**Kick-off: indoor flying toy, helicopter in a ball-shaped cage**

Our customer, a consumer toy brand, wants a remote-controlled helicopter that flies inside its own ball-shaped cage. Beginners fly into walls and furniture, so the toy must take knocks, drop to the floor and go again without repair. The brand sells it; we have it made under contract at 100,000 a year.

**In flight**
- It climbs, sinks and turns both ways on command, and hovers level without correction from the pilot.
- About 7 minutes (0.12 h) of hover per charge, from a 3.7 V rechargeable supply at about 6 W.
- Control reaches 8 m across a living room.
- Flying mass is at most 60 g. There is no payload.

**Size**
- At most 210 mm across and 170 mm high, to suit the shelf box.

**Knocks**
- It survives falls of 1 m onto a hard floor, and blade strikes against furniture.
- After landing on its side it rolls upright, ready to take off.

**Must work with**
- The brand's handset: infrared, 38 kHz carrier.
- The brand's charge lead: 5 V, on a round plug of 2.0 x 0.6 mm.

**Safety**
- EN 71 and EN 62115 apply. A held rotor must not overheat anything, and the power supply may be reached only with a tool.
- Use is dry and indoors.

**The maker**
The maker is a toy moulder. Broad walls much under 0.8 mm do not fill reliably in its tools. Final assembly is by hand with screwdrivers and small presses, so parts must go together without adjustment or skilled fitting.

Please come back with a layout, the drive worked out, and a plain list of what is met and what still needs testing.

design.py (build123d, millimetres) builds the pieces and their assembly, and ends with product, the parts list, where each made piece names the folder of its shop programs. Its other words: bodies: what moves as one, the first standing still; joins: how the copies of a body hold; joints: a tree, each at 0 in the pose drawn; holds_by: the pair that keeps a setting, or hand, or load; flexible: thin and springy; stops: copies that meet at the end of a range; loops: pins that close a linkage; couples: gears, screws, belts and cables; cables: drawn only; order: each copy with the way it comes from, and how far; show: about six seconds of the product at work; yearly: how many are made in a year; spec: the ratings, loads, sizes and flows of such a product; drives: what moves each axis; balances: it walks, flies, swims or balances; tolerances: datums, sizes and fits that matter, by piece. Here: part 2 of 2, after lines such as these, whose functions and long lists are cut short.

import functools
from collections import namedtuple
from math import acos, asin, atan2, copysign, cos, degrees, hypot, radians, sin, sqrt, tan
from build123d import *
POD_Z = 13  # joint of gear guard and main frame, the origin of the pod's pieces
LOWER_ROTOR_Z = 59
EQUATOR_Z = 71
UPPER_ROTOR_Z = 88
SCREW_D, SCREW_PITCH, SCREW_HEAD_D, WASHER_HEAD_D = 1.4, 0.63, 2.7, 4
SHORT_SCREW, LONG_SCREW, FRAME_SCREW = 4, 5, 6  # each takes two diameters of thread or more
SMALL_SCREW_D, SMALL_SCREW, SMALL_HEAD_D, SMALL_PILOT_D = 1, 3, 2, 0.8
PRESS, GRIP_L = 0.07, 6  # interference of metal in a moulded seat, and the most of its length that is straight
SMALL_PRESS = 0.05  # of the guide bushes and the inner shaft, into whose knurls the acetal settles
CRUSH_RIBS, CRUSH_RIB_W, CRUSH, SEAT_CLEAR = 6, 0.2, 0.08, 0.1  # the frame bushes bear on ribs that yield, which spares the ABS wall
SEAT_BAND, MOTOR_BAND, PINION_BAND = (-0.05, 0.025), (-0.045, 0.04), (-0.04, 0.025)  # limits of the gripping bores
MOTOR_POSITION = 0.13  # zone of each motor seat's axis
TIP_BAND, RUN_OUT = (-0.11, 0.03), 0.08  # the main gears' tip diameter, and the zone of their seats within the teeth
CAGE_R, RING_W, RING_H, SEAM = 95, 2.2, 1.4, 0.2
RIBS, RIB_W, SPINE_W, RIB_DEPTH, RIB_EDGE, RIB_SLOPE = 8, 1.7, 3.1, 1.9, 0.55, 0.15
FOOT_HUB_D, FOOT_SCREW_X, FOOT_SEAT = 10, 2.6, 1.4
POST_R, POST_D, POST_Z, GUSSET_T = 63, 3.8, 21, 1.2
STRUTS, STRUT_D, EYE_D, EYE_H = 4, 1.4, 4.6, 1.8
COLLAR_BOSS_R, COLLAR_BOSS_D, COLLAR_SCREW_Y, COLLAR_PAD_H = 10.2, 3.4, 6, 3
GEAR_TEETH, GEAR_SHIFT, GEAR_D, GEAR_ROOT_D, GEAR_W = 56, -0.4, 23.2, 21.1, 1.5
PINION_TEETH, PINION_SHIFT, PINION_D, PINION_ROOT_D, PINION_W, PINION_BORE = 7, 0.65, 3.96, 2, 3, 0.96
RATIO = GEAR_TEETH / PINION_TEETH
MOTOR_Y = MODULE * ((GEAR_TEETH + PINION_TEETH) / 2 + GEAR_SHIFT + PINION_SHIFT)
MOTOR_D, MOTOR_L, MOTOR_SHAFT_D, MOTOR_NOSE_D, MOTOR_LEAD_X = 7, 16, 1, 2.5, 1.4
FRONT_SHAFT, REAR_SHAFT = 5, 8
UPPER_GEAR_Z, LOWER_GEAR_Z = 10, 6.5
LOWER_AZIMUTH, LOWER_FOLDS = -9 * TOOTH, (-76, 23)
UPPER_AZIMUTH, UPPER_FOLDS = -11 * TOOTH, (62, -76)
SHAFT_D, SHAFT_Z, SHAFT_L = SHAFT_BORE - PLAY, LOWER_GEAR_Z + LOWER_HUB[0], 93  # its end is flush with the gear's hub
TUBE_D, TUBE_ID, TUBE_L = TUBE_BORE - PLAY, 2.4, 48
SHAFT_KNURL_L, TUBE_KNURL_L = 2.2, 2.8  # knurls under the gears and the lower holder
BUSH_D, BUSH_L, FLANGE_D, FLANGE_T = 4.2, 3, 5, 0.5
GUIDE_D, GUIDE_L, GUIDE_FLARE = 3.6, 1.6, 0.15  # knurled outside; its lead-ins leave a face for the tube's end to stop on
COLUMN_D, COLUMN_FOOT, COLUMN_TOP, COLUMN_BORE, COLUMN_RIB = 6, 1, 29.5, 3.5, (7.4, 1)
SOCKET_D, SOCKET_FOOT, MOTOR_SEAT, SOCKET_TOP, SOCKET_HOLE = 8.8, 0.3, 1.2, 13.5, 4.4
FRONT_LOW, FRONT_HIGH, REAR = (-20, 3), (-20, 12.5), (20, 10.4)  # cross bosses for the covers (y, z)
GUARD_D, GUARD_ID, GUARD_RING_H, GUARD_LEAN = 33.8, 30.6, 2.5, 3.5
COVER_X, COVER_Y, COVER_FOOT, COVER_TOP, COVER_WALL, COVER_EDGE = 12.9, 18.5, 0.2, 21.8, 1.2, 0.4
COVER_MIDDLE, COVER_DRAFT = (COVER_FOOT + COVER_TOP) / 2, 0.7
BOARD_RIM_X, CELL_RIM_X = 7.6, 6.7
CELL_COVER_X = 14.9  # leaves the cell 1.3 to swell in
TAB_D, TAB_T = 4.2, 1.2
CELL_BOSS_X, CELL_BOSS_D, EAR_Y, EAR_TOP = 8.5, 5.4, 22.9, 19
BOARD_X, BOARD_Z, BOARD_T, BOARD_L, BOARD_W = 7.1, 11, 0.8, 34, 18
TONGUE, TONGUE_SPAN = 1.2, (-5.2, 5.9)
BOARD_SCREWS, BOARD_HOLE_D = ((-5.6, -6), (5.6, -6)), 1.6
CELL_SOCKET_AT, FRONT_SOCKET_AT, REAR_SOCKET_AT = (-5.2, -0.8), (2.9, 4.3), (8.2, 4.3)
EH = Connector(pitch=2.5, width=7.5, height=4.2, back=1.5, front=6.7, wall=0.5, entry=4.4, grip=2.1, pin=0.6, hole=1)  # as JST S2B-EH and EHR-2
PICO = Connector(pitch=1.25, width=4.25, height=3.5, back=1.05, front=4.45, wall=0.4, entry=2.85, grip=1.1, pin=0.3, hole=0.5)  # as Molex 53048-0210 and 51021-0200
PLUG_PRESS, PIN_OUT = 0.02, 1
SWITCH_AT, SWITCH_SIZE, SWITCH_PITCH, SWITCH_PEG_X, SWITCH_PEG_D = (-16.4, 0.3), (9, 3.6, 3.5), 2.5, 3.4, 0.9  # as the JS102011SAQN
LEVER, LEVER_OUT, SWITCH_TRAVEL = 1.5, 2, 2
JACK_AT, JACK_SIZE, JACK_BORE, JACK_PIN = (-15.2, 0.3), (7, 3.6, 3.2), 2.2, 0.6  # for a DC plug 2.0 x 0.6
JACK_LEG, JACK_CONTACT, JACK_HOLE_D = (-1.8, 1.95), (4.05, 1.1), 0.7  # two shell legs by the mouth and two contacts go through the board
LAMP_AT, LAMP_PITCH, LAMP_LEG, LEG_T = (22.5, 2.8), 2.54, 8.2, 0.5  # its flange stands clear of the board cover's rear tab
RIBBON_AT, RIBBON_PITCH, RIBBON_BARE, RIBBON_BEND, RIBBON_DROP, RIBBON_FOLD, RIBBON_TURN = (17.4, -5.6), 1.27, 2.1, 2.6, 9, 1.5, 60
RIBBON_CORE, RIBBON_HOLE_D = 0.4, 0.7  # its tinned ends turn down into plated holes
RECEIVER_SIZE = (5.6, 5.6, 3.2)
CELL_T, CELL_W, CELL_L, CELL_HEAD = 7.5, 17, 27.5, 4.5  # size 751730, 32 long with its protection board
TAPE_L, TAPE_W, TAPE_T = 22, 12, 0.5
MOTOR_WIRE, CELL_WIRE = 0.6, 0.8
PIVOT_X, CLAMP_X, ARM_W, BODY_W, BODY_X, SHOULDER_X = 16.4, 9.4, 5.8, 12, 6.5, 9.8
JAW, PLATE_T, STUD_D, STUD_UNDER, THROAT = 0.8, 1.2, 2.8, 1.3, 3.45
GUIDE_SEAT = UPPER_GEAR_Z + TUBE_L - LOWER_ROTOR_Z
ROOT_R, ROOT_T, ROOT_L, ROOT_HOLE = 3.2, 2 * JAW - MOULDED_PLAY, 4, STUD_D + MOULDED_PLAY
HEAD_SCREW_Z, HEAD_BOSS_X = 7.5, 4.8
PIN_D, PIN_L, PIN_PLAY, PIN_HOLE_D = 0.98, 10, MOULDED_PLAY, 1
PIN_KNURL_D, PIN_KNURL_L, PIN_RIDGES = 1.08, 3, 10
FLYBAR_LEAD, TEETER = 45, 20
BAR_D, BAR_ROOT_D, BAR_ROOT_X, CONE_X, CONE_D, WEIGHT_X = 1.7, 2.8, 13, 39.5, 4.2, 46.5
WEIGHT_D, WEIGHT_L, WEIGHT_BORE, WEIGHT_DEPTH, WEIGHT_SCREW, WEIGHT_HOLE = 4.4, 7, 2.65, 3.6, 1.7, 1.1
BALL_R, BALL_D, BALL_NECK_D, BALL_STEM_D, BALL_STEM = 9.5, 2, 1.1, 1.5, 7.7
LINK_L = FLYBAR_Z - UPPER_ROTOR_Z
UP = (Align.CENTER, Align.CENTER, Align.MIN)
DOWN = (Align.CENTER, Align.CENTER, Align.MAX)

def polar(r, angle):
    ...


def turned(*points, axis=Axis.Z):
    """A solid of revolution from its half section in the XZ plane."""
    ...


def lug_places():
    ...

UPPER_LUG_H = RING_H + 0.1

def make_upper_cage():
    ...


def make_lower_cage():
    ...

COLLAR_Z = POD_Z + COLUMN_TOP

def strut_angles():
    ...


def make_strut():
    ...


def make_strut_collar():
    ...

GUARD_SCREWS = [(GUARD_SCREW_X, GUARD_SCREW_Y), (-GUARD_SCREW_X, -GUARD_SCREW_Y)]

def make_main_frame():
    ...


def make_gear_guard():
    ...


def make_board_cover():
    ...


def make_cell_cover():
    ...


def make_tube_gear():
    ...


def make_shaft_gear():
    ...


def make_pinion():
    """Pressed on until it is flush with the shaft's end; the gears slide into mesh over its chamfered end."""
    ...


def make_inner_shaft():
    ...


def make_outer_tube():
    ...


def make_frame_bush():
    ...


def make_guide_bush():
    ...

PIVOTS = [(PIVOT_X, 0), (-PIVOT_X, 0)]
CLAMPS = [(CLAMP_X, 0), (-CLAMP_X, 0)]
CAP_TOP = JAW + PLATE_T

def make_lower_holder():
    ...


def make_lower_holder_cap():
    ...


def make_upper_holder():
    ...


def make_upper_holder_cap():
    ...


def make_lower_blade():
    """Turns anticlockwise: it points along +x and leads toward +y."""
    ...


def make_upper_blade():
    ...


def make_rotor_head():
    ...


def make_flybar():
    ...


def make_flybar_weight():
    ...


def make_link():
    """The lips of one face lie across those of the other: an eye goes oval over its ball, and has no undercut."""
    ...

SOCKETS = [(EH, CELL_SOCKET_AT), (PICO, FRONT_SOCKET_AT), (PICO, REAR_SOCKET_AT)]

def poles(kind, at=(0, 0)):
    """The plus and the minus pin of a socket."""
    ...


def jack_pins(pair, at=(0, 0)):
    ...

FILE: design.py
def board_outline():
    end, (low, high) = BOARD_L / 2, TONGUE_SPAN
    return [(-end, -BOARD_W / 2), (end, -BOARD_W / 2), (end, BOARD_W / 2), (-end, BOARD_W / 2), (-end, high), (-end - TONGUE, high - TONGUE / 2), (-end - TONGUE, low + TONGUE / 2), (-end, low)]


@functools.cache
def make_control_board():
    with BuildPart() as board:
        with BuildSketch():
            Polygon(*board_outline(), align=None)
            with Locations(*BOARD_SCREWS):
                Circle(BOARD_HOLE_D / 2, mode=Mode.SUBTRACT)
            for kind, at in SOCKETS:
                with Locations(*poles(kind, at)):
                    Circle(kind.hole / 2, mode=Mode.SUBTRACT)
            with Locations(*jack_pins(JACK_LEG, JACK_AT), *jack_pins(JACK_CONTACT, JACK_AT)):
                Circle(JACK_HOLE_D / 2, mode=Mode.SUBTRACT)
            with Locations(*[(SWITCH_AT[0], SWITCH_AT[1] + side * SWITCH_PEG_X) for side in (1, -1)]):
                Circle(SWITCH_PEG_D / 2, mode=Mode.SUBTRACT)
            with Locations(*[(RIBBON_AT[0] - RIBBON_BARE, RIBBON_AT[1] + k * RIBBON_PITCH) for k in (-1, 0, 1)]):
                Circle(RIBBON_HOLE_D / 2, mode=Mode.SUBTRACT)
        extrude(amount=BOARD_T)
    return board.part


@functools.cache
def make_motor():
    with BuildPart() as can:
        Cylinder(MOTOR_D / 2, MOTOR_L, align=UP)
        fillet(can.edges().sort_by(Axis.Z)[0], 0.4)
        Cylinder(MOTOR_NOSE_D / 2, 0.5, align=DOWN)
        with Locations((0, 0, MOTOR_L)):
            Cylinder(MOTOR_D / 2 - 0.5, 0.4, align=DOWN, mode=Mode.SUBTRACT)  # brush cap inside the rolled rim
        with Locations((0, 0, -0.5)):
            Cylinder(MOTOR_SHAFT_D / 2 + 0.03, MOTOR_L - 1.5, align=UP, mode=Mode.SUBTRACT)
    return can.part


def motor_shaft(out):
    with BuildPart() as shaft:
        with Locations((0, 0, -out)):
            Cylinder(MOTOR_SHAFT_D / 2, out + MOTOR_L - 3, align=UP)
        chamfer(shaft.edges().sort_by(Axis.Z)[0], 0.1)
    return shaft.part


def make_front_motor_shaft():
    return motor_shaft(FRONT_SHAFT)


def make_rear_motor_shaft():
    return motor_shaft(REAR_SHAFT)


def make_cell():
    with BuildPart() as cell:
        with Locations((0, CELL_HEAD / 2, 0)):
            Box(CELL_T, CELL_L, CELL_W)
        fillet(cell.edges().filter_by(Axis.Y), 1.5)
        fillet(cell.faces().sort_by(Axis.Y)[-1].edges(), 0.6)
    return cell.part


def make_cell_protection():
    with BuildPart() as head:
        with Locations((0, -CELL_L / 2, 0)):
            Box(CELL_T - 2, CELL_HEAD, CELL_W - 1.5)
        fillet(head.faces().sort_by(Axis.Y)[0].edges(), 0.5)
    return head.part


def make_foam_tape():
    with BuildPart() as tape:
        Box(TAPE_L, TAPE_W, TAPE_T, align=UP)
    return tape.part


def make_switch_body():
    """Seats on the board at z = 0; the lever slides along y and points to -x."""
    length, width, height = SWITCH_SIZE
    with BuildPart() as body:
        Box(width, length, height, align=UP)
        with Locations((-width / 2, 0, height / 2)):
            Box(3, LEVER + SWITCH_TRAVEL, LEVER + 0.2, mode=Mode.SUBTRACT)
        with Locations(*[(width / 2 + 0.8, k * SWITCH_PITCH, 0) for k in (-1, 0, 1)]):
            Box(1.8, 0.6, 0.3, align=UP)
        with Locations((0, SWITCH_PEG_X), (0, -SWITCH_PEG_X)):
            Cylinder(SWITCH_PEG_D / 2 - 0.05, 0.5, align=DOWN)
    return body.part


def make_switch_lever():
    _, width, height = SWITCH_SIZE
    with BuildPart() as lever:
        with Locations((1.45 - width / 2, SWITCH_TRAVEL / 2, height / 2)):
            Box(LEVER_OUT + 1.45, LEVER, LEVER, align=(Align.MAX, Align.CENTER, Align.CENTER))
        chamfer(lever.faces().sort_by(Axis.X)[0].edges(), 0.2)
    return lever.part


def make_charge_socket():
    """Hangs under the board at z = 0, its mouth toward -x."""
    length, width, height = JACK_SIZE
    with BuildPart() as socket:
        Box(length, width, height, align=DOWN)
        with Locations(Plane.YZ.offset(-length / 2).shift_origin((-length / 2, 0, -height / 2))):
            Cylinder(JACK_BORE / 2, length - 1.5, align=UP, mode=Mode.SUBTRACT)
            with Locations((0, 0, 0.6)):
                Cylinder(JACK_PIN / 2, length - 1.5, align=UP)
        with Locations(*[(x, y, BOARD_T - 0.1) for x, y in jack_pins(JACK_LEG)]):  # they end under the switch
            Box(0.5, 0.36, BOARD_T + height / 2, align=DOWN)
        with Locations(*[(x, y, -height / 2) for x, y in jack_pins(JACK_CONTACT)]):
            Box(0.3, 0.5, height / 2 + BOARD_T + PIN_OUT, align=UP)
            Box(1, 0.5, 0.3, align=(Align.MAX, Align.CENTER, Align.MIN))
    return socket.part


def plug_nose(kind, oversize=0):
    """What enters a socket, with the rib that keys it."""
    with BuildPart() as nose:
        with BuildSketch(Plane.XZ.offset(-kind.front)):
            with Locations((0, -kind.height / 2)):
                Rectangle(kind.width - 2 * kind.wall + oversize, kind.height - 2 * kind.wall + oversize)
            with Locations((0, -kind.height)):
                Rectangle(kind.pitch / 2, kind.height / 2, align=(Align.CENTER, Align.MIN))
        extrude(amount=kind.entry)
    return nose.part


def socket_body(kind):
    """Hangs under the board at z = 0, its mouth toward +y."""
    with BuildPart() as body:
        with Locations((0, -kind.back)):
            Box(kind.width, kind.back + kind.front, kind.height, align=(Align.CENTER, Align.MIN, Align.MAX))
        add(plug_nose(kind), mode=Mode.SUBTRACT)
        with Locations(*poles(kind)):
            Box(kind.pin, kind.pin, BOARD_T + PIN_OUT, align=UP)
    return body.part


def plug_body(kind):
    with BuildPart() as body:
        add(plug_nose(kind, PLUG_PRESS))
        chamfer(body.faces().sort_by(Axis.Y)[0].edges(), kind.wall / 2)
        with Locations((0, kind.front, -kind.height / 2)):
            Box(kind.width, kind.grip, kind.height - kind.wall, align=(Align.CENTER, Align.MIN, Align.CENTER))
    return body.part


def make_cell_socket():
    return socket_body(EH)


def make_cell_plug():
    return plug_body(EH)


def make_motor_socket():
    return socket_body(PICO)


def make_motor_plug():
    return plug_body(PICO)


def make_lamp():
    with BuildPart() as lamp:
        Cylinder(2.5, 8.6, align=UP)
        fillet(lamp.edges().sort_by(Axis.Z)[-1], 2.4)
        Cylinder(2.9, 1, align=UP)
        with Locations((0, LAMP_PITCH / 2), (0, -LAMP_PITCH / 2)):
            Box(LEG_T, LEG_T, LAMP_LEG, align=DOWN)
    return lamp.part


def ribbon_path():
    """Out of the pod, down, folded back and turned up toward the rear; in the board's axes."""
    with BuildLine() as path:
        run = Line((0, 0, 0), (1, 0, 0))
        bend = TangentArc(run @ 1, run @ 1 + (RIBBON_BEND, -RIBBON_BEND, 0), tangent=run % 1)
        drop = Line(bend @ 1, bend @ 1 + (0, -RIBBON_DROP, 0))
        fold = TangentArc(drop @ 1, drop @ 1 + (0, 0, -2 * RIBBON_FOLD), tangent=drop % 1)
        x, y = polar(RIBBON_BEND, RIBBON_TURN)
        turn = TangentArc(fold @ 1, fold @ 1 + (RIBBON_BEND - x, y, 0), tangent=fold % 1)
        Line(turn @ 1, turn @ 1 + (turn % 1) * 0.5)
    return path.wire()


def make_receiver_lead():
    wires = [(k * RIBBON_PITCH, 0) for k in (-1, 0, 1)]
    with BuildPart() as lead:
        with BuildSketch(Plane.YZ):
            with Locations(*wires):
                Circle(RIBBON_PITCH / 2 - 0.05)
            Rectangle(2 * RIBBON_PITCH, 0.5)
        sweep(path=ribbon_path())
        with BuildSketch(Plane.YZ):  # tinned ends
            with Locations(*wires):
                Rectangle(RIBBON_CORE, RIBBON_CORE)
        extrude(amount=-RIBBON_BARE)
        with Locations(*[(-RIBBON_BARE, y, RIBBON_CORE / 2) for y, _ in wires]):
            Box(RIBBON_CORE, RIBBON_CORE, BOARD_T + 2 * RIBBON_CORE, align=DOWN)
    return lead.part


def make_receiver():
    length, width, height = RECEIVER_SIZE
    with BuildPart() as receiver:
        Box(length, width, height, align=(Align.MIN, Align.CENTER, Align.CENTER))
        chamfer(receiver.edges(), 0.2)
        with Locations((length / 2, 0, 0.8 - height / 2)):
            Sphere(2.1, arc_size2=0)  # lens
    return receiver.part


# ---------------------------------------------------------------- fasteners
@functools.cache
def screw(d, length, head_d, washer=0):
    """Pan head, cross recess; the head bears on z = 0."""
    head = round(0.83 * d, 2)
    rim = [(washer / 2, 0), (washer / 2, 0.3), (head_d / 2, 0.35)] if washer else [(head_d / 2, 0)]
    with BuildPart() as body:
        add(turned((0, -length), (0.1 * d, -length), (d / 2, 0.8 * d - length), (d / 2, 0), *rim, (head_d / 2, 0.58 * head), (0.45 * head_d, 0.82 * head), (0.33 * head_d, head), (0, head)))
        for plane in (Plane.XZ, Plane.YZ):
            with BuildSketch(plane):
                Polygon((-0.28 * head_d, head), (-0.1 * d, 0.3 * head), (0.1 * d, 0.3 * head), (0.28 * head_d, head), align=None)
            extrude(amount=0.13 * d, both=True, mode=Mode.SUBTRACT)
    return body.part


def make_short_screw():
    return screw(SCREW_D, SHORT_SCREW, SCREW_HEAD_D)


def make_long_screw():
    return screw(SCREW_D, LONG_SCREW, SCREW_HEAD_D)


def make_frame_screw():
    return screw(SCREW_D, FRAME_SCREW, SCREW_HEAD_D)


def make_strut_screw():
    return screw(SCREW_D, LONG_SCREW, SCREW_HEAD_D, WASHER_HEAD_D)


def make_weight_screw():
    return screw(SMALL_SCREW_D, SMALL_SCREW, SMALL_HEAD_D)


def make_flybar_pin():
    with BuildPart() as pin:
        Cylinder(PIN_D / 2, PIN_L, align=UP)
        chamfer(pin.edges().filter_by(GeomType.CIRCLE), 0.1)
        with BuildSketch(Plane.XY.offset(PIN_L / 2)):
            with PolarLocations(PIN_KNURL_D / 2 - 0.1, PIN_RIDGES):
                Circle(0.1)
        extrude(amount=PIN_KNURL_L / 2, both=True)
    return pin.part


# ---------------------------------------------------------------- places
def point(place, *at):
    return (place * Pos(*at)).position


def way(place, *along):
    return point(place, *along) - place.position


FLIP = Rot(180, 0, 0)
POD = Pos(0, 0, POD_Z)
BOARD = POD * Plane((BOARD_X, 0, BOARD_Z), x_dir=(0, 1, 0), z_dir=(1, 0, 0)).location
CELL = POD * Pos(COVER_WALL + TAPE_T + CELL_T / 2 - CELL_COVER_X, 0, COVER_MIDDLE)
SWITCH = BOARD * Pos(*SWITCH_AT, BOARD_T)
RIBBON = BOARD * Pos(*RIBBON_AT, BOARD_T + RIBBON_CORE / 2)
MOTORS = [POD * Pos(0, side * MOTOR_Y, MOTOR_SEAT) for side in (-1, 1)]
LOWER = Pos(0, 0, LOWER_ROTOR_Z) * Rot(0, 0, LOWER_AZIMUTH)
HEAD = Pos(0, 0, UPPER_ROTOR_Z) * Rot(0, 0, UPPER_AZIMUTH)
LEVEL_BAR = HEAD * Pos(0, 0, LINK_L) * Rot(0, 0, -FLYBAR_LEAD)
FLYBAR = LEVEL_BAR * Rot(0, TEETER, 0)
TOP_BALL = point(FLYBAR, *polar(BALL_R, 90 + FLYBAR_LEAD))


def rocking_angle():
    """The tilt of the upper holder at which the link reaches both balls."""
    _, y, z = (HEAD.inverse() * Pos(TOP_BALL)).position
    reach = (TOP_BALL - HEAD.position).length
    return degrees(atan2(z, y) - acos((reach**2 + BALL_R**2 - LINK_L**2) / (2 * BALL_R * hypot(y, z))))


ROCK = rocking_angle()
UPPER = HEAD * Rot(ROCK, 0, 0)
LOW_BALL = point(UPPER, 0, BALL_R)
LINK_ALONG = (LOW_BALL - TOP_BALL).normalized()
LINK_OUT = (way(HEAD, 0, 1) - LINK_ALONG * way(HEAD, 0, 1).dot(LINK_ALONG)).normalized()
LINK = Plane(TOP_BALL, x_dir=LINK_ALONG, z_dir=LINK_OUT).location
LOWER_BLADES = [LOWER * Rot(0, 0, 180 * k) * Pos(PIVOT_X) * Rot(0, 0, fold) for k, fold in enumerate(LOWER_FOLDS)]
UPPER_BLADES = [UPPER * Rot(0, 0, 180 * k) * Pos(PIVOT_X) * Rot(0, 0, -fold) for k, fold in enumerate(UPPER_FOLDS)]
WEIGHTS = [FLYBAR * Rot(0, 0, 180 * k) * Pos(WEIGHT_X) * Rot(0, 90, 0) for k in range(2)]
FOLD = round(degrees(atan2(ARM_W / 2, -THROAT) - asin(ROOT_R / hypot(ARM_W / 2, THROAT))) - 0.3, 1)

if __name__ == "__main__":
    short, long = make_short_screw(), make_long_screw()
    lead_end = ribbon_path() @ 1
    assembly = Compound(children=[
        Pos(0, 0, EQUATOR_Z) * FLIP * make_lower_cage(),  # Lower cage-1
        Pos(0, 0, EQUATOR_Z) * make_upper_cage(),  # Upper cage-1
        *[Pos(x, y, EQUATOR_Z + UPPER_LUG_H) * long for x, y in lug_places()],  # Cage screw
        *[Pos(side * FOOT_SCREW_X, 0, FOOT_SEAT) * FLIP * short for side in (1, -1)],  # Foot screw
        POD * make_main_frame(),  # Main frame-1
        POD * make_gear_guard(),  # Gear guard-1
        *[POD * Pos(x, y, -GUARD_RING_H) * FLIP * make_frame_screw() for x, y in GUARD_SCREWS],  # Guard screw
        POD * Pos(0, 0, COLUMN_FOOT) * make_frame_bush(),  # Frame bush-1
        POD * Pos(0, 0, COLUMN_TOP) * FLIP * make_frame_bush(),  # Frame bush-2
        Pos(0, 0, COLLAR_Z) * make_strut_collar(),  # Strut collar-1
        *[Pos(0, side * COLLAR_SCREW_Y, COLLAR_Z + COLLAR_PAD_H) * make_frame_screw() for side in (1, -1)],  # Collar screw
        *[Rot(0, 0, a) * Pos(COLLAR_BOSS_R, 0, COLLAR_Z - EYE_H / 2) * make_strut() for a in strut_angles()],  # Strut
        *[Rot(0, 0, a) * Pos(COLLAR_BOSS_R, 0, COLLAR_Z - EYE_H) * FLIP * make_strut_screw() for a in strut_angles()],  # Strut screw
        *[Rot(0, 0, a) * Pos(POST_R, 0, POST_Z + EYE_H) * make_strut_screw() for a in strut_angles()],  # Strut screw
        MOTORS[0] * make_motor(),  # Front motor-1
        MOTORS[0] * make_front_motor_shaft(),  # Front motor shaft-1
        MOTORS[1] * make_motor(),  # Rear motor-1
        MOTORS[1] * make_rear_motor_shaft(),  # Rear motor shaft-1
        MOTORS[0] * Pos(0, 0, -FRONT_SHAFT) * Rot(0, 0, 90) * make_pinion(),  # Pinion-1
        MOTORS[1] * Pos(0, 0, -REAR_SHAFT) * Rot(0, 0, -90) * make_pinion(),  # Pinion-2
        Pos(0, 0, UPPER_GEAR_Z) * Rot(0, 0, LOWER_AZIMUTH) * make_tube_gear(),  # Tube gear-1
        Pos(0, 0, LOWER_GEAR_Z) * Rot(0, 0, UPPER_AZIMUTH) * make_shaft_gear(),  # Shaft gear-1
        Pos(0, 0, UPPER_GEAR_Z) * Rot(0, 0, LOWER_AZIMUTH) * make_outer_tube(),  # Outer tube-1
        Pos(0, 0, UPPER_GEAR_Z - GUIDE_L) * make_guide_bush(),  # Guide bush-1
        Pos(0, 0, UPPER_GEAR_Z + TUBE_L) * make_guide_bush(),  # Guide bush-2
        Pos(0, 0, SHAFT_Z) * Rot(0, 0, UPPER_AZIMUTH) * make_inner_shaft(),  # Inner shaft-1
        LOWER * make_lower_holder(),  # Lower holder-1
        LOWER * make_lower_holder_cap(),  # Lower holder cap-1
        *[place * make_lower_blade() for place in LOWER_BLADES],  # Lower blade
        HEAD * make_rotor_head(),  # Rotor head-1
        HEAD * Pos(HEAD_BOSS_X, 0, HEAD_SCREW_Z) * Rot(0, 90, 0) * long,  # Head screw-1
        UPPER * make_upper_holder(),  # Upper holder-1
        UPPER * make_upper_holder_cap(),  # Upper holder cap-1
        *[place * make_upper_blade() for place in UPPER_BLADES],  # Upper blade
        *[place * Pos(x, y, CAP_TOP) * long for place in (LOWER, UPPER) for x, y in PIVOTS + CLAMPS],  # Holder screw
        FLYBAR * make_flybar(),  # Flybar-1
        LEVEL_BAR * Pos(0, PIN_L / 2, 0) * Rot(90, 0, 0) * make_flybar_pin(),  # Flybar pin-1
        *[place * make_flybar_weight() for place in WEIGHTS],  # Flybar weight
        *[place * Pos(WEIGHT_D / 2, 0, WEIGHT_SCREW) * Rot(0, 90, 0) * make_weight_screw() for place in WEIGHTS],  # Weight screw
        LINK * make_link(),  # Link-1
        BOARD * make_control_board(),  # Control board-1
        *[BOARD * Pos(x, y, BOARD_T) * short for x, y in BOARD_SCREWS],  # Board screw
        SWITCH * make_switch_body(),  # Switch body-1
        SWITCH * make_switch_lever(),  # Switch lever-1
        BOARD * Pos(*JACK_AT) * make_charge_socket(),  # Charge socket-1
        BOARD * Pos(*CELL_SOCKET_AT) * make_cell_socket(),  # Cell socket-1
        BOARD * Pos(*CELL_SOCKET_AT) * make_cell_plug(),  # Cell plug-1
        *[BOARD * Pos(*at) * make_motor_socket() for at in (FRONT_SOCKET_AT, REAR_SOCKET_AT)],  # Motor socket
        *[BOARD * Pos(*at) * make_motor_plug() for at in (FRONT_SOCKET_AT, REAR_SOCKET_AT)],  # Motor plug
        BOARD * Pos(*LAMP_AT, -LEG_T / 2) * Rot(0, 90, 0) * make_lamp(),  # Lamp-1
        RIBBON * make_receiver_lead(),  # Receiver lead-1
        RIBBON * Pos(lead_end) * Rot(0, 0, 90 - RIBBON_TURN) * make_receiver(),  # Receiver-1
        POD * make_board_cover(),  # Board cover-1
        POD * make_cell_cover(),  # Cell cover-1
        *[POD * Pos(BOARD_RIM_X + TAB_T, y, z) * Rot(0, 90, 0) * short for y, z in (FRONT_LOW, REAR)],  # Cover screw
        *[POD * Pos(-CELL_BOSS_X - TAB_T, y, z) * Rot(0, -90, 0) * short for y, z in (FRONT_LOW, FRONT_HIGH, REAR)],  # Cover screw
        CELL * make_cell(),  # Cell-1
        CELL * make_cell_protection(),  # Cell protection-1
        CELL * Pos(-CELL_T / 2, CELL_HEAD / 2, 0) * Rot(90, -90, 0) * make_foam_tape(),  # Foam tape-1
    ])


# ---------------------------------------------------------------- product
def xyz(v):
    return [round(c, 4) for c in v]


def copies(name, first, last):
    return [f"{name}-{k}" for k in range(first, last + 1)]


def made(folder, material, finish):
    return {"folder": folder, "material": material, "finish": finish}


def tapping(d, length):
    return {"bought": f"TAPPING {d}x{length}", "finish": "nickel"}


def put(names, come_from, travel):
    return {"put": [names] if isinstance(names, str) else names, "from": xyz(come_from), "travel": travel}


def bore(y, z, d, band):
    return {"at": xyz((0, y, z)), "d": d, "size": list(band)}


def gear_seat(z, d):
    return {**bore(0, z, d, SEAT_BAND), "position": RUN_OUT}


def blade_joint(name, on, place, fold, hand):
    """Positive toward the leading edge; straight at minus its fold."""
    return {"name": f"{name} fold", "type": "hinge", "on": on, "moves": name, "at": xyz(place.position), "axis": xyz(way(place, 0, 0, hand)),
            "range": [round(-FOLD - fold, 1), round(FOLD - fold, 1)], "holds_by": "load"}  # spin pulls it straight, and at rest it lies anywhere


def wires(d, colours, starts, heading, bows, kind, at):
    """The plus and the minus lead: each arches over the pod through its bows (place, heading), and comes down into its plug."""
    return [{"d": d, "finish": f"{colour} pvc", "through": [["airframe", xyz(start), list(heading)], *[["airframe", xyz(point(POD, *place)), list(along)] for place, along in arch],
                                                           ["airframe", xyz(point(BOARD, x, y + kind.front + kind.grip, -kind.height / 2)), [0, 0, -1]]]}
            for colour, start, arch, (x, y) in zip(colours, starts, bows, poles(kind, at))]


def motor_wires(place, colours, sides, bows, at):
    return wires(MOTOR_WIRE, colours, [point(place, side * MOTOR_LEAD_X, 0, MOTOR_L - 0.4) for side in sides], (0, 0, 1), bows, PICO, at)


LEADS = [
    *motor_wires(MOTORS[0], ("blue", "red"), (1, -1), [[((3.6, -12.2, 19.6), (1, 0.6, 0.2)), ((6.3, -6, 19.8), (0, 1, 0)), ((5.6, -0.1, 23.2), (-0.1, 1, 0))],
                                                    [((1.6, -12.7, 20.4), (1, 0.1, 0.1)), ((6.6, -6, 20.7), (0, 1, 0)), ((6.5, 1, 23.6), (-0.3, 1, 0))]], FRONT_SOCKET_AT),
    *motor_wires(MOTORS[1], ("red", "blue"), (-1, 1), [[((3.2, 9.2, 23.4), (1, -0.75, 0))], [((3.6, 10.6, 23.3), (1, -1, 0))]], REAR_SOCKET_AT),
    *wires(CELL_WIRE, ("red", "black"), [point(CELL, CELL_T / 2 - 1, y - CELL_L / 2, CELL_W / 2 - 1.5) for y in (-0.3, 1)], (1, 0.3, 0.3),
           [[((-2.8, -11.4, 19.8), (1, 0.6, 0.6)), ((2.4, -8.6, 22.2), (1, 0.8, 0))], [((-3, -10.2, 20), (1, 0.5, 0.7)), ((2.8, -6.8, 22.6), (1, 1.2, 0))]], EH, CELL_SOCKET_AT),
]
ABOVE, BELOW, RIGHT, LEFT = (0, 0, 1), (0, 0, -1), (1, 0, 0), (-1, 0, 0)
UPPER_UP = way(UPPER, 0, 0, 1)
FRONT_MOTOR = f"brushed coreless motor {MOTOR_D} x {MOTOR_L}, short shaft 1 x {FRONT_SHAFT}, 3.7 V, 46000 rpm"
REAR_MOTOR = f"brushed coreless motor {MOTOR_D} x {MOTOR_L}, long shaft 1 x {REAR_SHAFT}, 3.7 V, 46000 rpm"
POUCH = "lithium polymer pouch cell 751730, 3.7 V, 0.30 Ah, 20 C, with protection board and thermistor"  # two leads: the thermistor trips the protection board
SLIDE_SWITCH = "slide switch SPDT, surface mount, right angle, 9 x 3.6, 2 mm travel, 0.3 A"
IR_RECEIVER = "infrared receiver 38 kHz, 2.7 to 5.5 V, on a three-wire lead"
# It hovers at about 2,960 rpm and 4.5 mN m a rotor; full throttle at 3.7 V gives 3,300 rpm and 0.63 N of lift.
# A motor gives 0.77 mN m an ampere: 0.7 mN m at 1 A and 30,000 rpm, and stalls at 1.8 mN m on the sagging cell. Through 8 : 1 at 90%:
ROTOR_DRIVE = {"rated": 0.005, "peak": 0.013, "speed": 22500}

product = {
    "name": "Caged coaxial RC helicopter, indoor flying toy",
    "yearly": 100000,
    "pieces": {
        "Lower cage": made("lower_cage", "PA6", "black plastic"),
        "Upper cage": made("upper_cage", "PA6", "black plastic"),
        "Strut": made("strut", "PA6", "black plastic"),
        "Strut collar": made("strut_collar", "PA6", "black plastic"),
        "Main frame": made("main_frame", "ABS", "black plastic"),
        "Gear guard": made("gear_guard", "ABS", "black plastic"),
        "Board cover": made("board_cover", "ABS", "black plastic"),
        "Cell cover": made("cell_cover", "ABS", "black plastic"),
        "Pinion": made("pinion", "acetal (POM)", "white plastic"),
        "Tube gear": made("tube_gear", "acetal (POM)", "white plastic"),
        "Shaft gear": made("shaft_gear", "acetal (POM)", "white plastic"),
        "Frame bush": made("frame_bush", "brass C360", "brass"),
        "Guide bush": made("guide_bush", "brass C360", "brass"),
        "Outer tube": made("outer_tube", "stainless steel 304", "stainless steel"),
        "Inner shaft": made("inner_shaft", "stainless steel 304", "stainless steel"),
        "Lower holder": made("lower_holder", "acetal (POM)", "black plastic"),
        "Lower holder cap": made("lower_holder_cap", "acetal (POM)", "black plastic"),
        "Upper holder": made("upper_holder", "acetal (POM)", "black plastic"),
        "Upper holder cap": made("upper_holder_cap", "acetal (POM)", "black plastic"),
        "Lower blade": made("lower_blade", "PP", "#2c2c2f plastic"),
        "Upper blade": made("upper_blade", "PP", "#2c2c2f plastic"),
        "Rotor head": made("rotor_head", "PA6", "black plastic"),
        "Flybar": made("flybar", "PA6", "black plastic"),
        "Flybar weight": made("flybar_weight", "stainless steel 303", "stainless steel"),
        "Link": {**made("link", "PA6", "black plastic"), "flexible": True},  # only its eyes spring, over the balls
        "Control board": made("control_board", "FR4", "green"),
        "Front motor": {"bought": FRONT_MOTOR, "material": "steel, nickel plated", "finish": "nickel", "grams": 2.7},
        "Front motor shaft": {"bought": FRONT_MOTOR, "material": "stainless steel", "finish": "steel", "grams": 0.15},
        "Rear motor": {"bought": REAR_MOTOR, "material": "steel, nickel plated", "finish": "nickel", "grams": 2.7},
        "Rear motor shaft": {"bought": REAR_MOTOR, "material": "stainless steel", "finish": "steel", "grams": 0.17},
        "Cell": {"bought": POUCH, "material": "foil pouch, lithium polymer", "finish": "silver foil", "grams": 7.5},
        "Cell protection": {"bought": POUCH, "material": "circuit board under polyimide tape", "finish": "#8a5a1e plastic", "grams": 0.5},
        "Foam tape": {"bought": f"double-sided foam tape pad {TAPE_L} x {TAPE_W} x {TAPE_T}", "material": "foam", "finish": "black foam", "grams": 0.03},
        "Switch body": {"bought": SLIDE_SWITCH, "material": "PA6", "finish": "black plastic", "grams": 0.2},
        "Switch lever": {"bought": SLIDE_SWITCH, "material": "pom", "finish": "#c9a77c plastic", "grams": 0.02},
        "Charge socket": {"bought": "DC charge socket 2.0 x 0.6, through-hole, two shell legs, 0.5 A", "material": "PA6", "finish": "black plastic", "grams": 0.15},
        "Cell socket": {"bought": "socket JST EH, 2 pins, 2.5 pitch, right angle, 3 A", "material": "PA6", "finish": "white plastic", "grams": 0.2},
        "Cell plug": {"bought": "keyed plug JST EH, 2 pins, 2.5 pitch, 3 A, supplied crimped on its leads", "material": "PA6", "finish": "white plastic", "grams": 0.17},
        "Motor socket": {"bought": "socket PicoBlade, 2 pins, 1.25 pitch, right angle, 1.5 A", "material": "PA6", "finish": "white plastic", "grams": 0.08},
        "Motor plug": {"bought": "keyed plug PicoBlade, 2 pins, 1.25 pitch, 1.5 A, supplied crimped on its AWG 30 leads", "material": "PA6", "finish": "white plastic", "grams": 0.05},
        "Lamp": {"bought": f"white LED, 5 mm, clear, 20 mA, leads cut to {LAMP_LEG}", "material": "epoxy", "finish": "clear", "grams": 0.25},
        "Receiver": {"bought": IR_RECEIVER, "material": "epoxy", "finish": "black plastic", "grams": 0.25},
        "Receiver lead": {"bought": IR_RECEIVER, "material": "copper wire in pvc", "finish": "white plastic", "grams": 0.15, "flexible": True},
        "Flybar pin": {"bought": f"steel pin {PIN_HOLE_D} x {PIN_L}, straight knurl in the middle", "material": "stainless steel", "finish": "steel", "grams": 0.06},
        **{name: tapping(SCREW_D, SHORT_SCREW) for name in ("Foot screw", "Board screw", "Cover screw")},
        **{name: tapping(SCREW_D, LONG_SCREW) for name in ("Cage screw", "Holder screw", "Head screw")},
        **{name: tapping(SCREW_D, FRAME_SCREW) for name in ("Guard screw", "Collar screw")},
        "Weight screw": tapping(SMALL_SCREW_D, SMALL_SCREW),
        "Strut screw": {"bought": f"washer-head tapping screw for plastics {SCREW_D} x {LONG_SCREW}, cross recess", "material": "steel", "finish": "nickel", "grams": 0.11,
                        "threads": [{"male": True, "d": SCREW_D, "pitch": -SCREW_PITCH, "from": [0, 0, 0], "to": [0, 0, -LONG_SCREW]}]},
    },
    "bodies": {
        "airframe": ["Lower cage-1", "Main frame-1"],
        "lower rotor": ["Outer tube-1", "Tube gear-1", "Guide bush-1", "Guide bush-2", "Lower holder-1", "Lower holder cap-1", *copies("Holder screw", 1, 4)],
        "upper rotor": ["Inner shaft-1", "Shaft gear-1", "Rotor head-1", "Head screw-1", "Flybar pin-1"],
        "front armature": ["Front motor shaft-1", "Pinion-1"],
        "rear armature": ["Rear motor shaft-1", "Pinion-2"],
        "upper holder": ["Upper holder-1", "Upper holder cap-1", *copies("Holder screw", 5, 8)],
        "flybar": ["Flybar-1", *copies("Flybar weight", 1, 2), *copies("Weight screw", 1, 2)],
        "link": ["Link-1"],
        **{f"{rotor.lower()} blade {k}": [f"{rotor} blade-{k}"] for rotor in ("Lower", "Upper") for k in (1, 2)},
        "switch lever": ["Switch lever-1"],
    },
    "joins": [
        *[[name, "Main frame-1", "press"] for name in copies("Frame bush", 1, 2)],
        *[[name, "Main frame-1", kind] for name in ("Front motor-1", "Rear motor-1") for kind in ("clamp", "snap")],
        ["Pinion-1", "Front motor shaft-1", "press"], ["Pinion-2", "Rear motor shaft-1", "press"],
        ["Tube gear-1", "Outer tube-1", "press"], ["Lower holder-1", "Outer tube-1", "press"],
        ["Guide bush-1", "Tube gear-1", "press"], ["Guide bush-2", "Lower holder-1", "press"],
        ["Shaft gear-1", "Inner shaft-1", "press"], ["Flybar pin-1", "Rotor head-1", "press"],
        *[[name, "Control board-1", "solder"] for name in ("Switch body-1", "Charge socket-1", "Cell socket-1", *copies("Motor socket", 1, 2), "Lamp-1", "Receiver lead-1")],
        ["Cell plug-1", "Cell socket-1", "press"], ["Motor plug-1", "Motor socket-1", "press"], ["Motor plug-2", "Motor socket-2", "press"],
        ["Receiver-1", "Receiver lead-1", "solder"], ["Cell protection-1", "Cell-1", "solder"], ["Foam tape-1", "Cell cover-1", "glue"], ["Cell-1", "Foam tape-1", "glue"],
    ],
    "joints": [
        {"name": "lower rotor", "type": "hinge", "on": "airframe", "moves": "lower rotor", "at": [0, 0, COLLAR_Z], "axis": [0, 0, 1]},
        # The inner shaft runs in the two guide bushes, which turn with the lower rotor
        {"name": "upper rotor", "type": "hinge", "on": "airframe", "moves": "upper rotor", "at": [0, 0, LOWER_ROTOR_Z], "axis": [0, 0, -1]},
        {"name": "front motor", "type": "hinge", "on": "airframe", "moves": "front armature", "at": xyz(MOTORS[0].position), "axis": [0, 0, 1]},
        {"name": "rear motor", "type": "hinge", "on": "airframe", "moves": "rear armature", "at": xyz(MOTORS[1].position), "axis": [0, 0, -1]},
        {"name": "flybar teeter", "type": "hinge", "on": "upper rotor", "moves": "flybar", "at": xyz(FLYBAR.position), "axis": xyz(way(FLYBAR, 0, -1)),
         "range": [0, 2 * TEETER], "holds_by": "load"},  # balanced and free: its own spin keeps it level
        # The holder and the link swing only as far as the flybar leads them, the holder about 14 degrees each way
        {"name": "holder rocking", "type": "hinge", "on": "upper rotor", "moves": "upper holder", "at": xyz(HEAD.position), "axis": xyz(way(HEAD, -1))},
        {"name": "link", "type": "ball", "on": "flybar", "moves": "link", "at": xyz(TOP_BALL), "axis": xyz(LINK_ALONG)},
        *[blade_joint(f"lower blade {k + 1}", "lower rotor", LOWER_BLADES[k], LOWER_FOLDS[k], 1) for k in range(2)],
        *[blade_joint(f"upper blade {k + 1}", "upper holder", UPPER_BLADES[k], UPPER_FOLDS[k], -1) for k in range(2)],
        {"name": "power switch", "type": "slide", "on": "airframe", "moves": "switch lever", "at": xyz(point(SWITCH, 0, 0, SWITCH_SIZE[2] / 2)), "axis": [0, 0, -1],
         "range": [0, SWITCH_TRAVEL], "holds_by": ["Switch lever-1", "Switch body-1"]},
    ],
    "stops": [
        *[{"joint": "flybar teeter", "at": at, "between": ["Flybar-1", "Rotor head-1"]} for at in (0, 2 * TEETER)],
        *[{"joint": f"{rotor.lower()} blade {k + 1} fold", "at": round(end - fold, 1), "between": [f"{rotor} blade-{k + 1}", f"{rotor} holder cap-1"]}
          for rotor, folds in (("Lower", LOWER_FOLDS), ("Upper", UPPER_FOLDS)) for k, fold in enumerate(folds) for end in (-FOLD, FOLD)],
        *[{"joint": "power switch", "at": at, "between": ["Switch lever-1", "Switch body-1"]} for at in (0, SWITCH_TRAVEL)],
    ],
    "loops": [{"between": ["link", "upper holder"], "type": "ball", "at": xyz(LOW_BALL), "axis": xyz(LINK_OUT)}],
    "couples": [
        {"follows": "front motor", "drive": "lower rotor", "ratio": -RATIO, "between": ["Pinion-1", "Tube gear-1"]},
        {"follows": "rear motor", "drive": "upper rotor", "ratio": -RATIO, "between": ["Pinion-2", "Shaft gear-1"]},
    ],
    "drives": [
        {"joint": "lower rotor", "by": ["Front motor-1", "Front motor shaft-1"], **ROTOR_DRIVE},
        {"joint": "upper rotor", "by": ["Rear motor-1", "Rear motor shaft-1"], **ROTOR_DRIVE},
    ],
    "balances": True,

    # Rails: VBAT 3.7 V from the cell (4.8 A at most), plugged into J1. The slide switch turns on Q3, which passes it as VM (1.7 A in hover, 2.2 A in a climb);
    #   set to off, it connects the charge socket J4 instead (5 V in; U4 charges at 0.21 A). +3V0 comes from U3 (15 mA) for controller U1, gyro U2 and receiver.
    # Front motor (lower rotor): Q1 with D1 and shunt R14, plug in J2, blue on plus. Rear motor (upper rotor): Q2 with D2 and shunt R15, plug in J3, red on plus.
    #   So the rotors turn opposite ways; the plugs are keyed against reversal.
    # Receiver: its ribbon on J5, to an input of U1. Lamp: its legs on D3, from VM through R11.
    # Stall: U1 reads each shunt through a filter. A rotor that is held draws 2.3 A against 1.1 A at full throttle; at 70% of the stall current
    #   for the throttle set, U1 cuts both motors within 0.5 s (3 K in the motor) until the throttle is closed.
    # Stop: the switch cuts VM. Throttle, yaw, and the stop on a stall, a lost signal or a low cell are the work of U1's program, which is loaded at TP1 and is no part of this design.
    "cables": LEADS,
    "order": [
        {"put": ["Main frame-1"]},
        put("Frame bush-1", BELOW, 6),
        put("Frame bush-2", ABOVE, 6),
        {"group": "front motor", "steps": [{"put": ["Front motor-1", "Front motor shaft-1"]}, put("Pinion-1", BELOW, 6)]},
        put("@front motor", ABOVE, 40),
        {"group": "rear motor", "steps": [{"put": ["Rear motor-1", "Rear motor shaft-1"]}, put("Pinion-2", BELOW, 6)]},
        put("@rear motor", ABOVE, 40),
        {"group": "board", "steps": [
            {"put": ["Control board-1"]}, put(["Switch body-1", "Switch lever-1"], RIGHT, 6), put(["Charge socket-1", "Cell socket-1", *copies("Motor socket", 1, 2)], LEFT, 6),
            put("Lamp-1", LEFT, 6), put(["Receiver lead-1", "Receiver-1"], RIGHT, 10)]},
        put("@board", RIGHT, 15),
        put(copies("Board screw", 1, 2), RIGHT, 7),
        put(copies("Motor plug", 1, 2), ABOVE, 15),
        put("Board cover-1", RIGHT, 12),
        put(copies("Cover screw", 1, 2), RIGHT, 7),
        {"group": "cell", "steps": [{"put": ["Cell cover-1"]}, put("Foam tape-1", RIGHT, 10), put(["Cell-1", "Cell protection-1"], RIGHT, 10)]},
        put("@cell", LEFT, 12),
        put(copies("Cover screw", 3, 5), LEFT, 11),
        put("Cell plug-1", ABOVE, 18),
        {"group": "collar", "steps": [{"put": ["Strut collar-1"]}, put(copies("Strut", 1, STRUTS), BELOW, 10), put(copies("Strut screw", 1, STRUTS), BELOW, 8)]},
        put("@collar", ABOVE, 30),
        put(copies("Collar screw", 1, 2), ABOVE, 8),
        {"group": "lower rotor", "steps": [
            {"put": ["Lower holder-1"]}, put("Guide bush-2", ABOVE, 5), put("Outer tube-1", BELOW, 20), put(copies("Lower blade", 1, 2), ABOVE, 10),
            put("Lower holder cap-1", ABOVE, 10), put(copies("Holder screw", 1, 4), ABOVE, 8)]},
        put("@lower rotor", ABOVE, 40),
        {"group": "tube gear", "steps": [{"put": ["Tube gear-1"]}, put("Guide bush-1", BELOW, 5)]},
        put("@tube gear", BELOW, 12),
        {"group": "inner shaft", "steps": [{"put": ["Inner shaft-1"]}, put("Shaft gear-1", BELOW, 6)]},
        put("@inner shaft", BELOW, 100),
        {"group": "flybar", "steps": [
            {"put": ["Flybar-1"]}, *[put(f"Flybar weight-{k + 1}", way(place, 0, 0, 1), 6) for k, place in enumerate(WEIGHTS)],
            put(copies("Weight screw", 1, 2), way(FLYBAR, 0, 0, -1), 6)]},
        {"group": "head", "steps": [
            {"put": ["Rotor head-1"]}, put("Upper holder-1", -UPPER_UP, 12), put(copies("Upper blade", 1, 2), UPPER_UP, 25),
            {"put": ["Upper holder cap-1"], "path": [xyz(UPPER_UP * 4), [0, 0, 20]]}, put(copies("Holder screw", 5, 8), UPPER_UP, 8),
            put("@flybar", ABOVE, 25), put("Flybar pin-1", way(FLYBAR, 0, 1), 12), put("Link-1", LINK_OUT, 5)]},
        put("@head", ABOVE, 25),
        put("Head screw-1", way(HEAD, 1), 7),
        put("Gear guard-1", BELOW, 15),
        put(copies("Guard screw", 1, 2), BELOW, 15),
        put("Lower cage-1", BELOW, 80),
        put(copies("Foot screw", 1, 2), BELOW, 8),
        put(copies("Strut screw", STRUTS + 1, 2 * STRUTS), ABOVE, 8),
        put("Upper cage-1", ABOVE, 60),
        put(copies("Cage screw", 1, RIBS), ABOVE, 8),
    ],
    "tolerances": {
        "Main frame": {"features": [*[bore(0, z, BUSH_D - CRUSH, SEAT_BAND) for z in (COLUMN_FOOT + BUSH_L / 2, COLUMN_TOP - BUSH_L / 2)],
                                    *[{**bore(y, MOTOR_SEAT + GRIP_L / 2, MOTOR_D - PRESS, MOTOR_BAND), "position": MOTOR_POSITION} for y in (-MOTOR_Y, MOTOR_Y)]]},
        "Tube gear": {"features": [gear_seat(TUBE_KNURL_L / 2, TUBE_D - PRESS), gear_seat(-GUIDE_L / 2, GUIDE_D - SMALL_PRESS), bore(0, GEAR_W / 2, GEAR_D, TIP_BAND)]},
        "Lower holder": {"features": [bore(0, GUIDE_SEAT - TUBE_KNURL_L / 2, TUBE_D - PRESS, SEAT_BAND), bore(0, GUIDE_SEAT + GUIDE_L / 2, GUIDE_D - SMALL_PRESS, SEAT_BAND)]},
        "Shaft gear": {"features": [gear_seat(GEAR_W / 2, SHAFT_D - SMALL_PRESS), bore(0, GEAR_W / 2, GEAR_D, TIP_BAND)]},
        "Pinion": {"features": [bore(0, PINION_W / 2, PINION_BORE, PINION_BAND)]},
    },
    "show": [
        {"move": {"power switch": SWITCH_TRAVEL}, "seconds": 0.4},
        {"light": True, "seconds": 0.3},
        {"move": {"lower rotor": 360, "upper rotor": 360, "flybar teeter": TEETER,
                  **{f"{rotor} blade {k + 1} fold": -fold for rotor, folds in (("lower", LOWER_FOLDS), ("upper", UPPER_FOLDS)) for k, fold in enumerate(folds)}}, "seconds": 1.7},
        {"move": {"lower rotor": 1440, "upper rotor": 1440}, "seconds": 1.6, "steady": True},
        {"move": {"lower rotor": 2160, "upper rotor": 2160, "flybar teeter": TEETER + 10}, "seconds": 1, "steady": True},
        {"move": {"lower rotor": 2790, "upper rotor": 2970, "flybar teeter": TEETER}, "seconds": 1, "steady": True},
    ],
    "spec": {"size": [2 * CAGE_R, 2 * CAGE_R, 152], "grams": 53, "volts": 3.7, "watts": 6, "run_hours": 0.12, "use": "toy"},
}
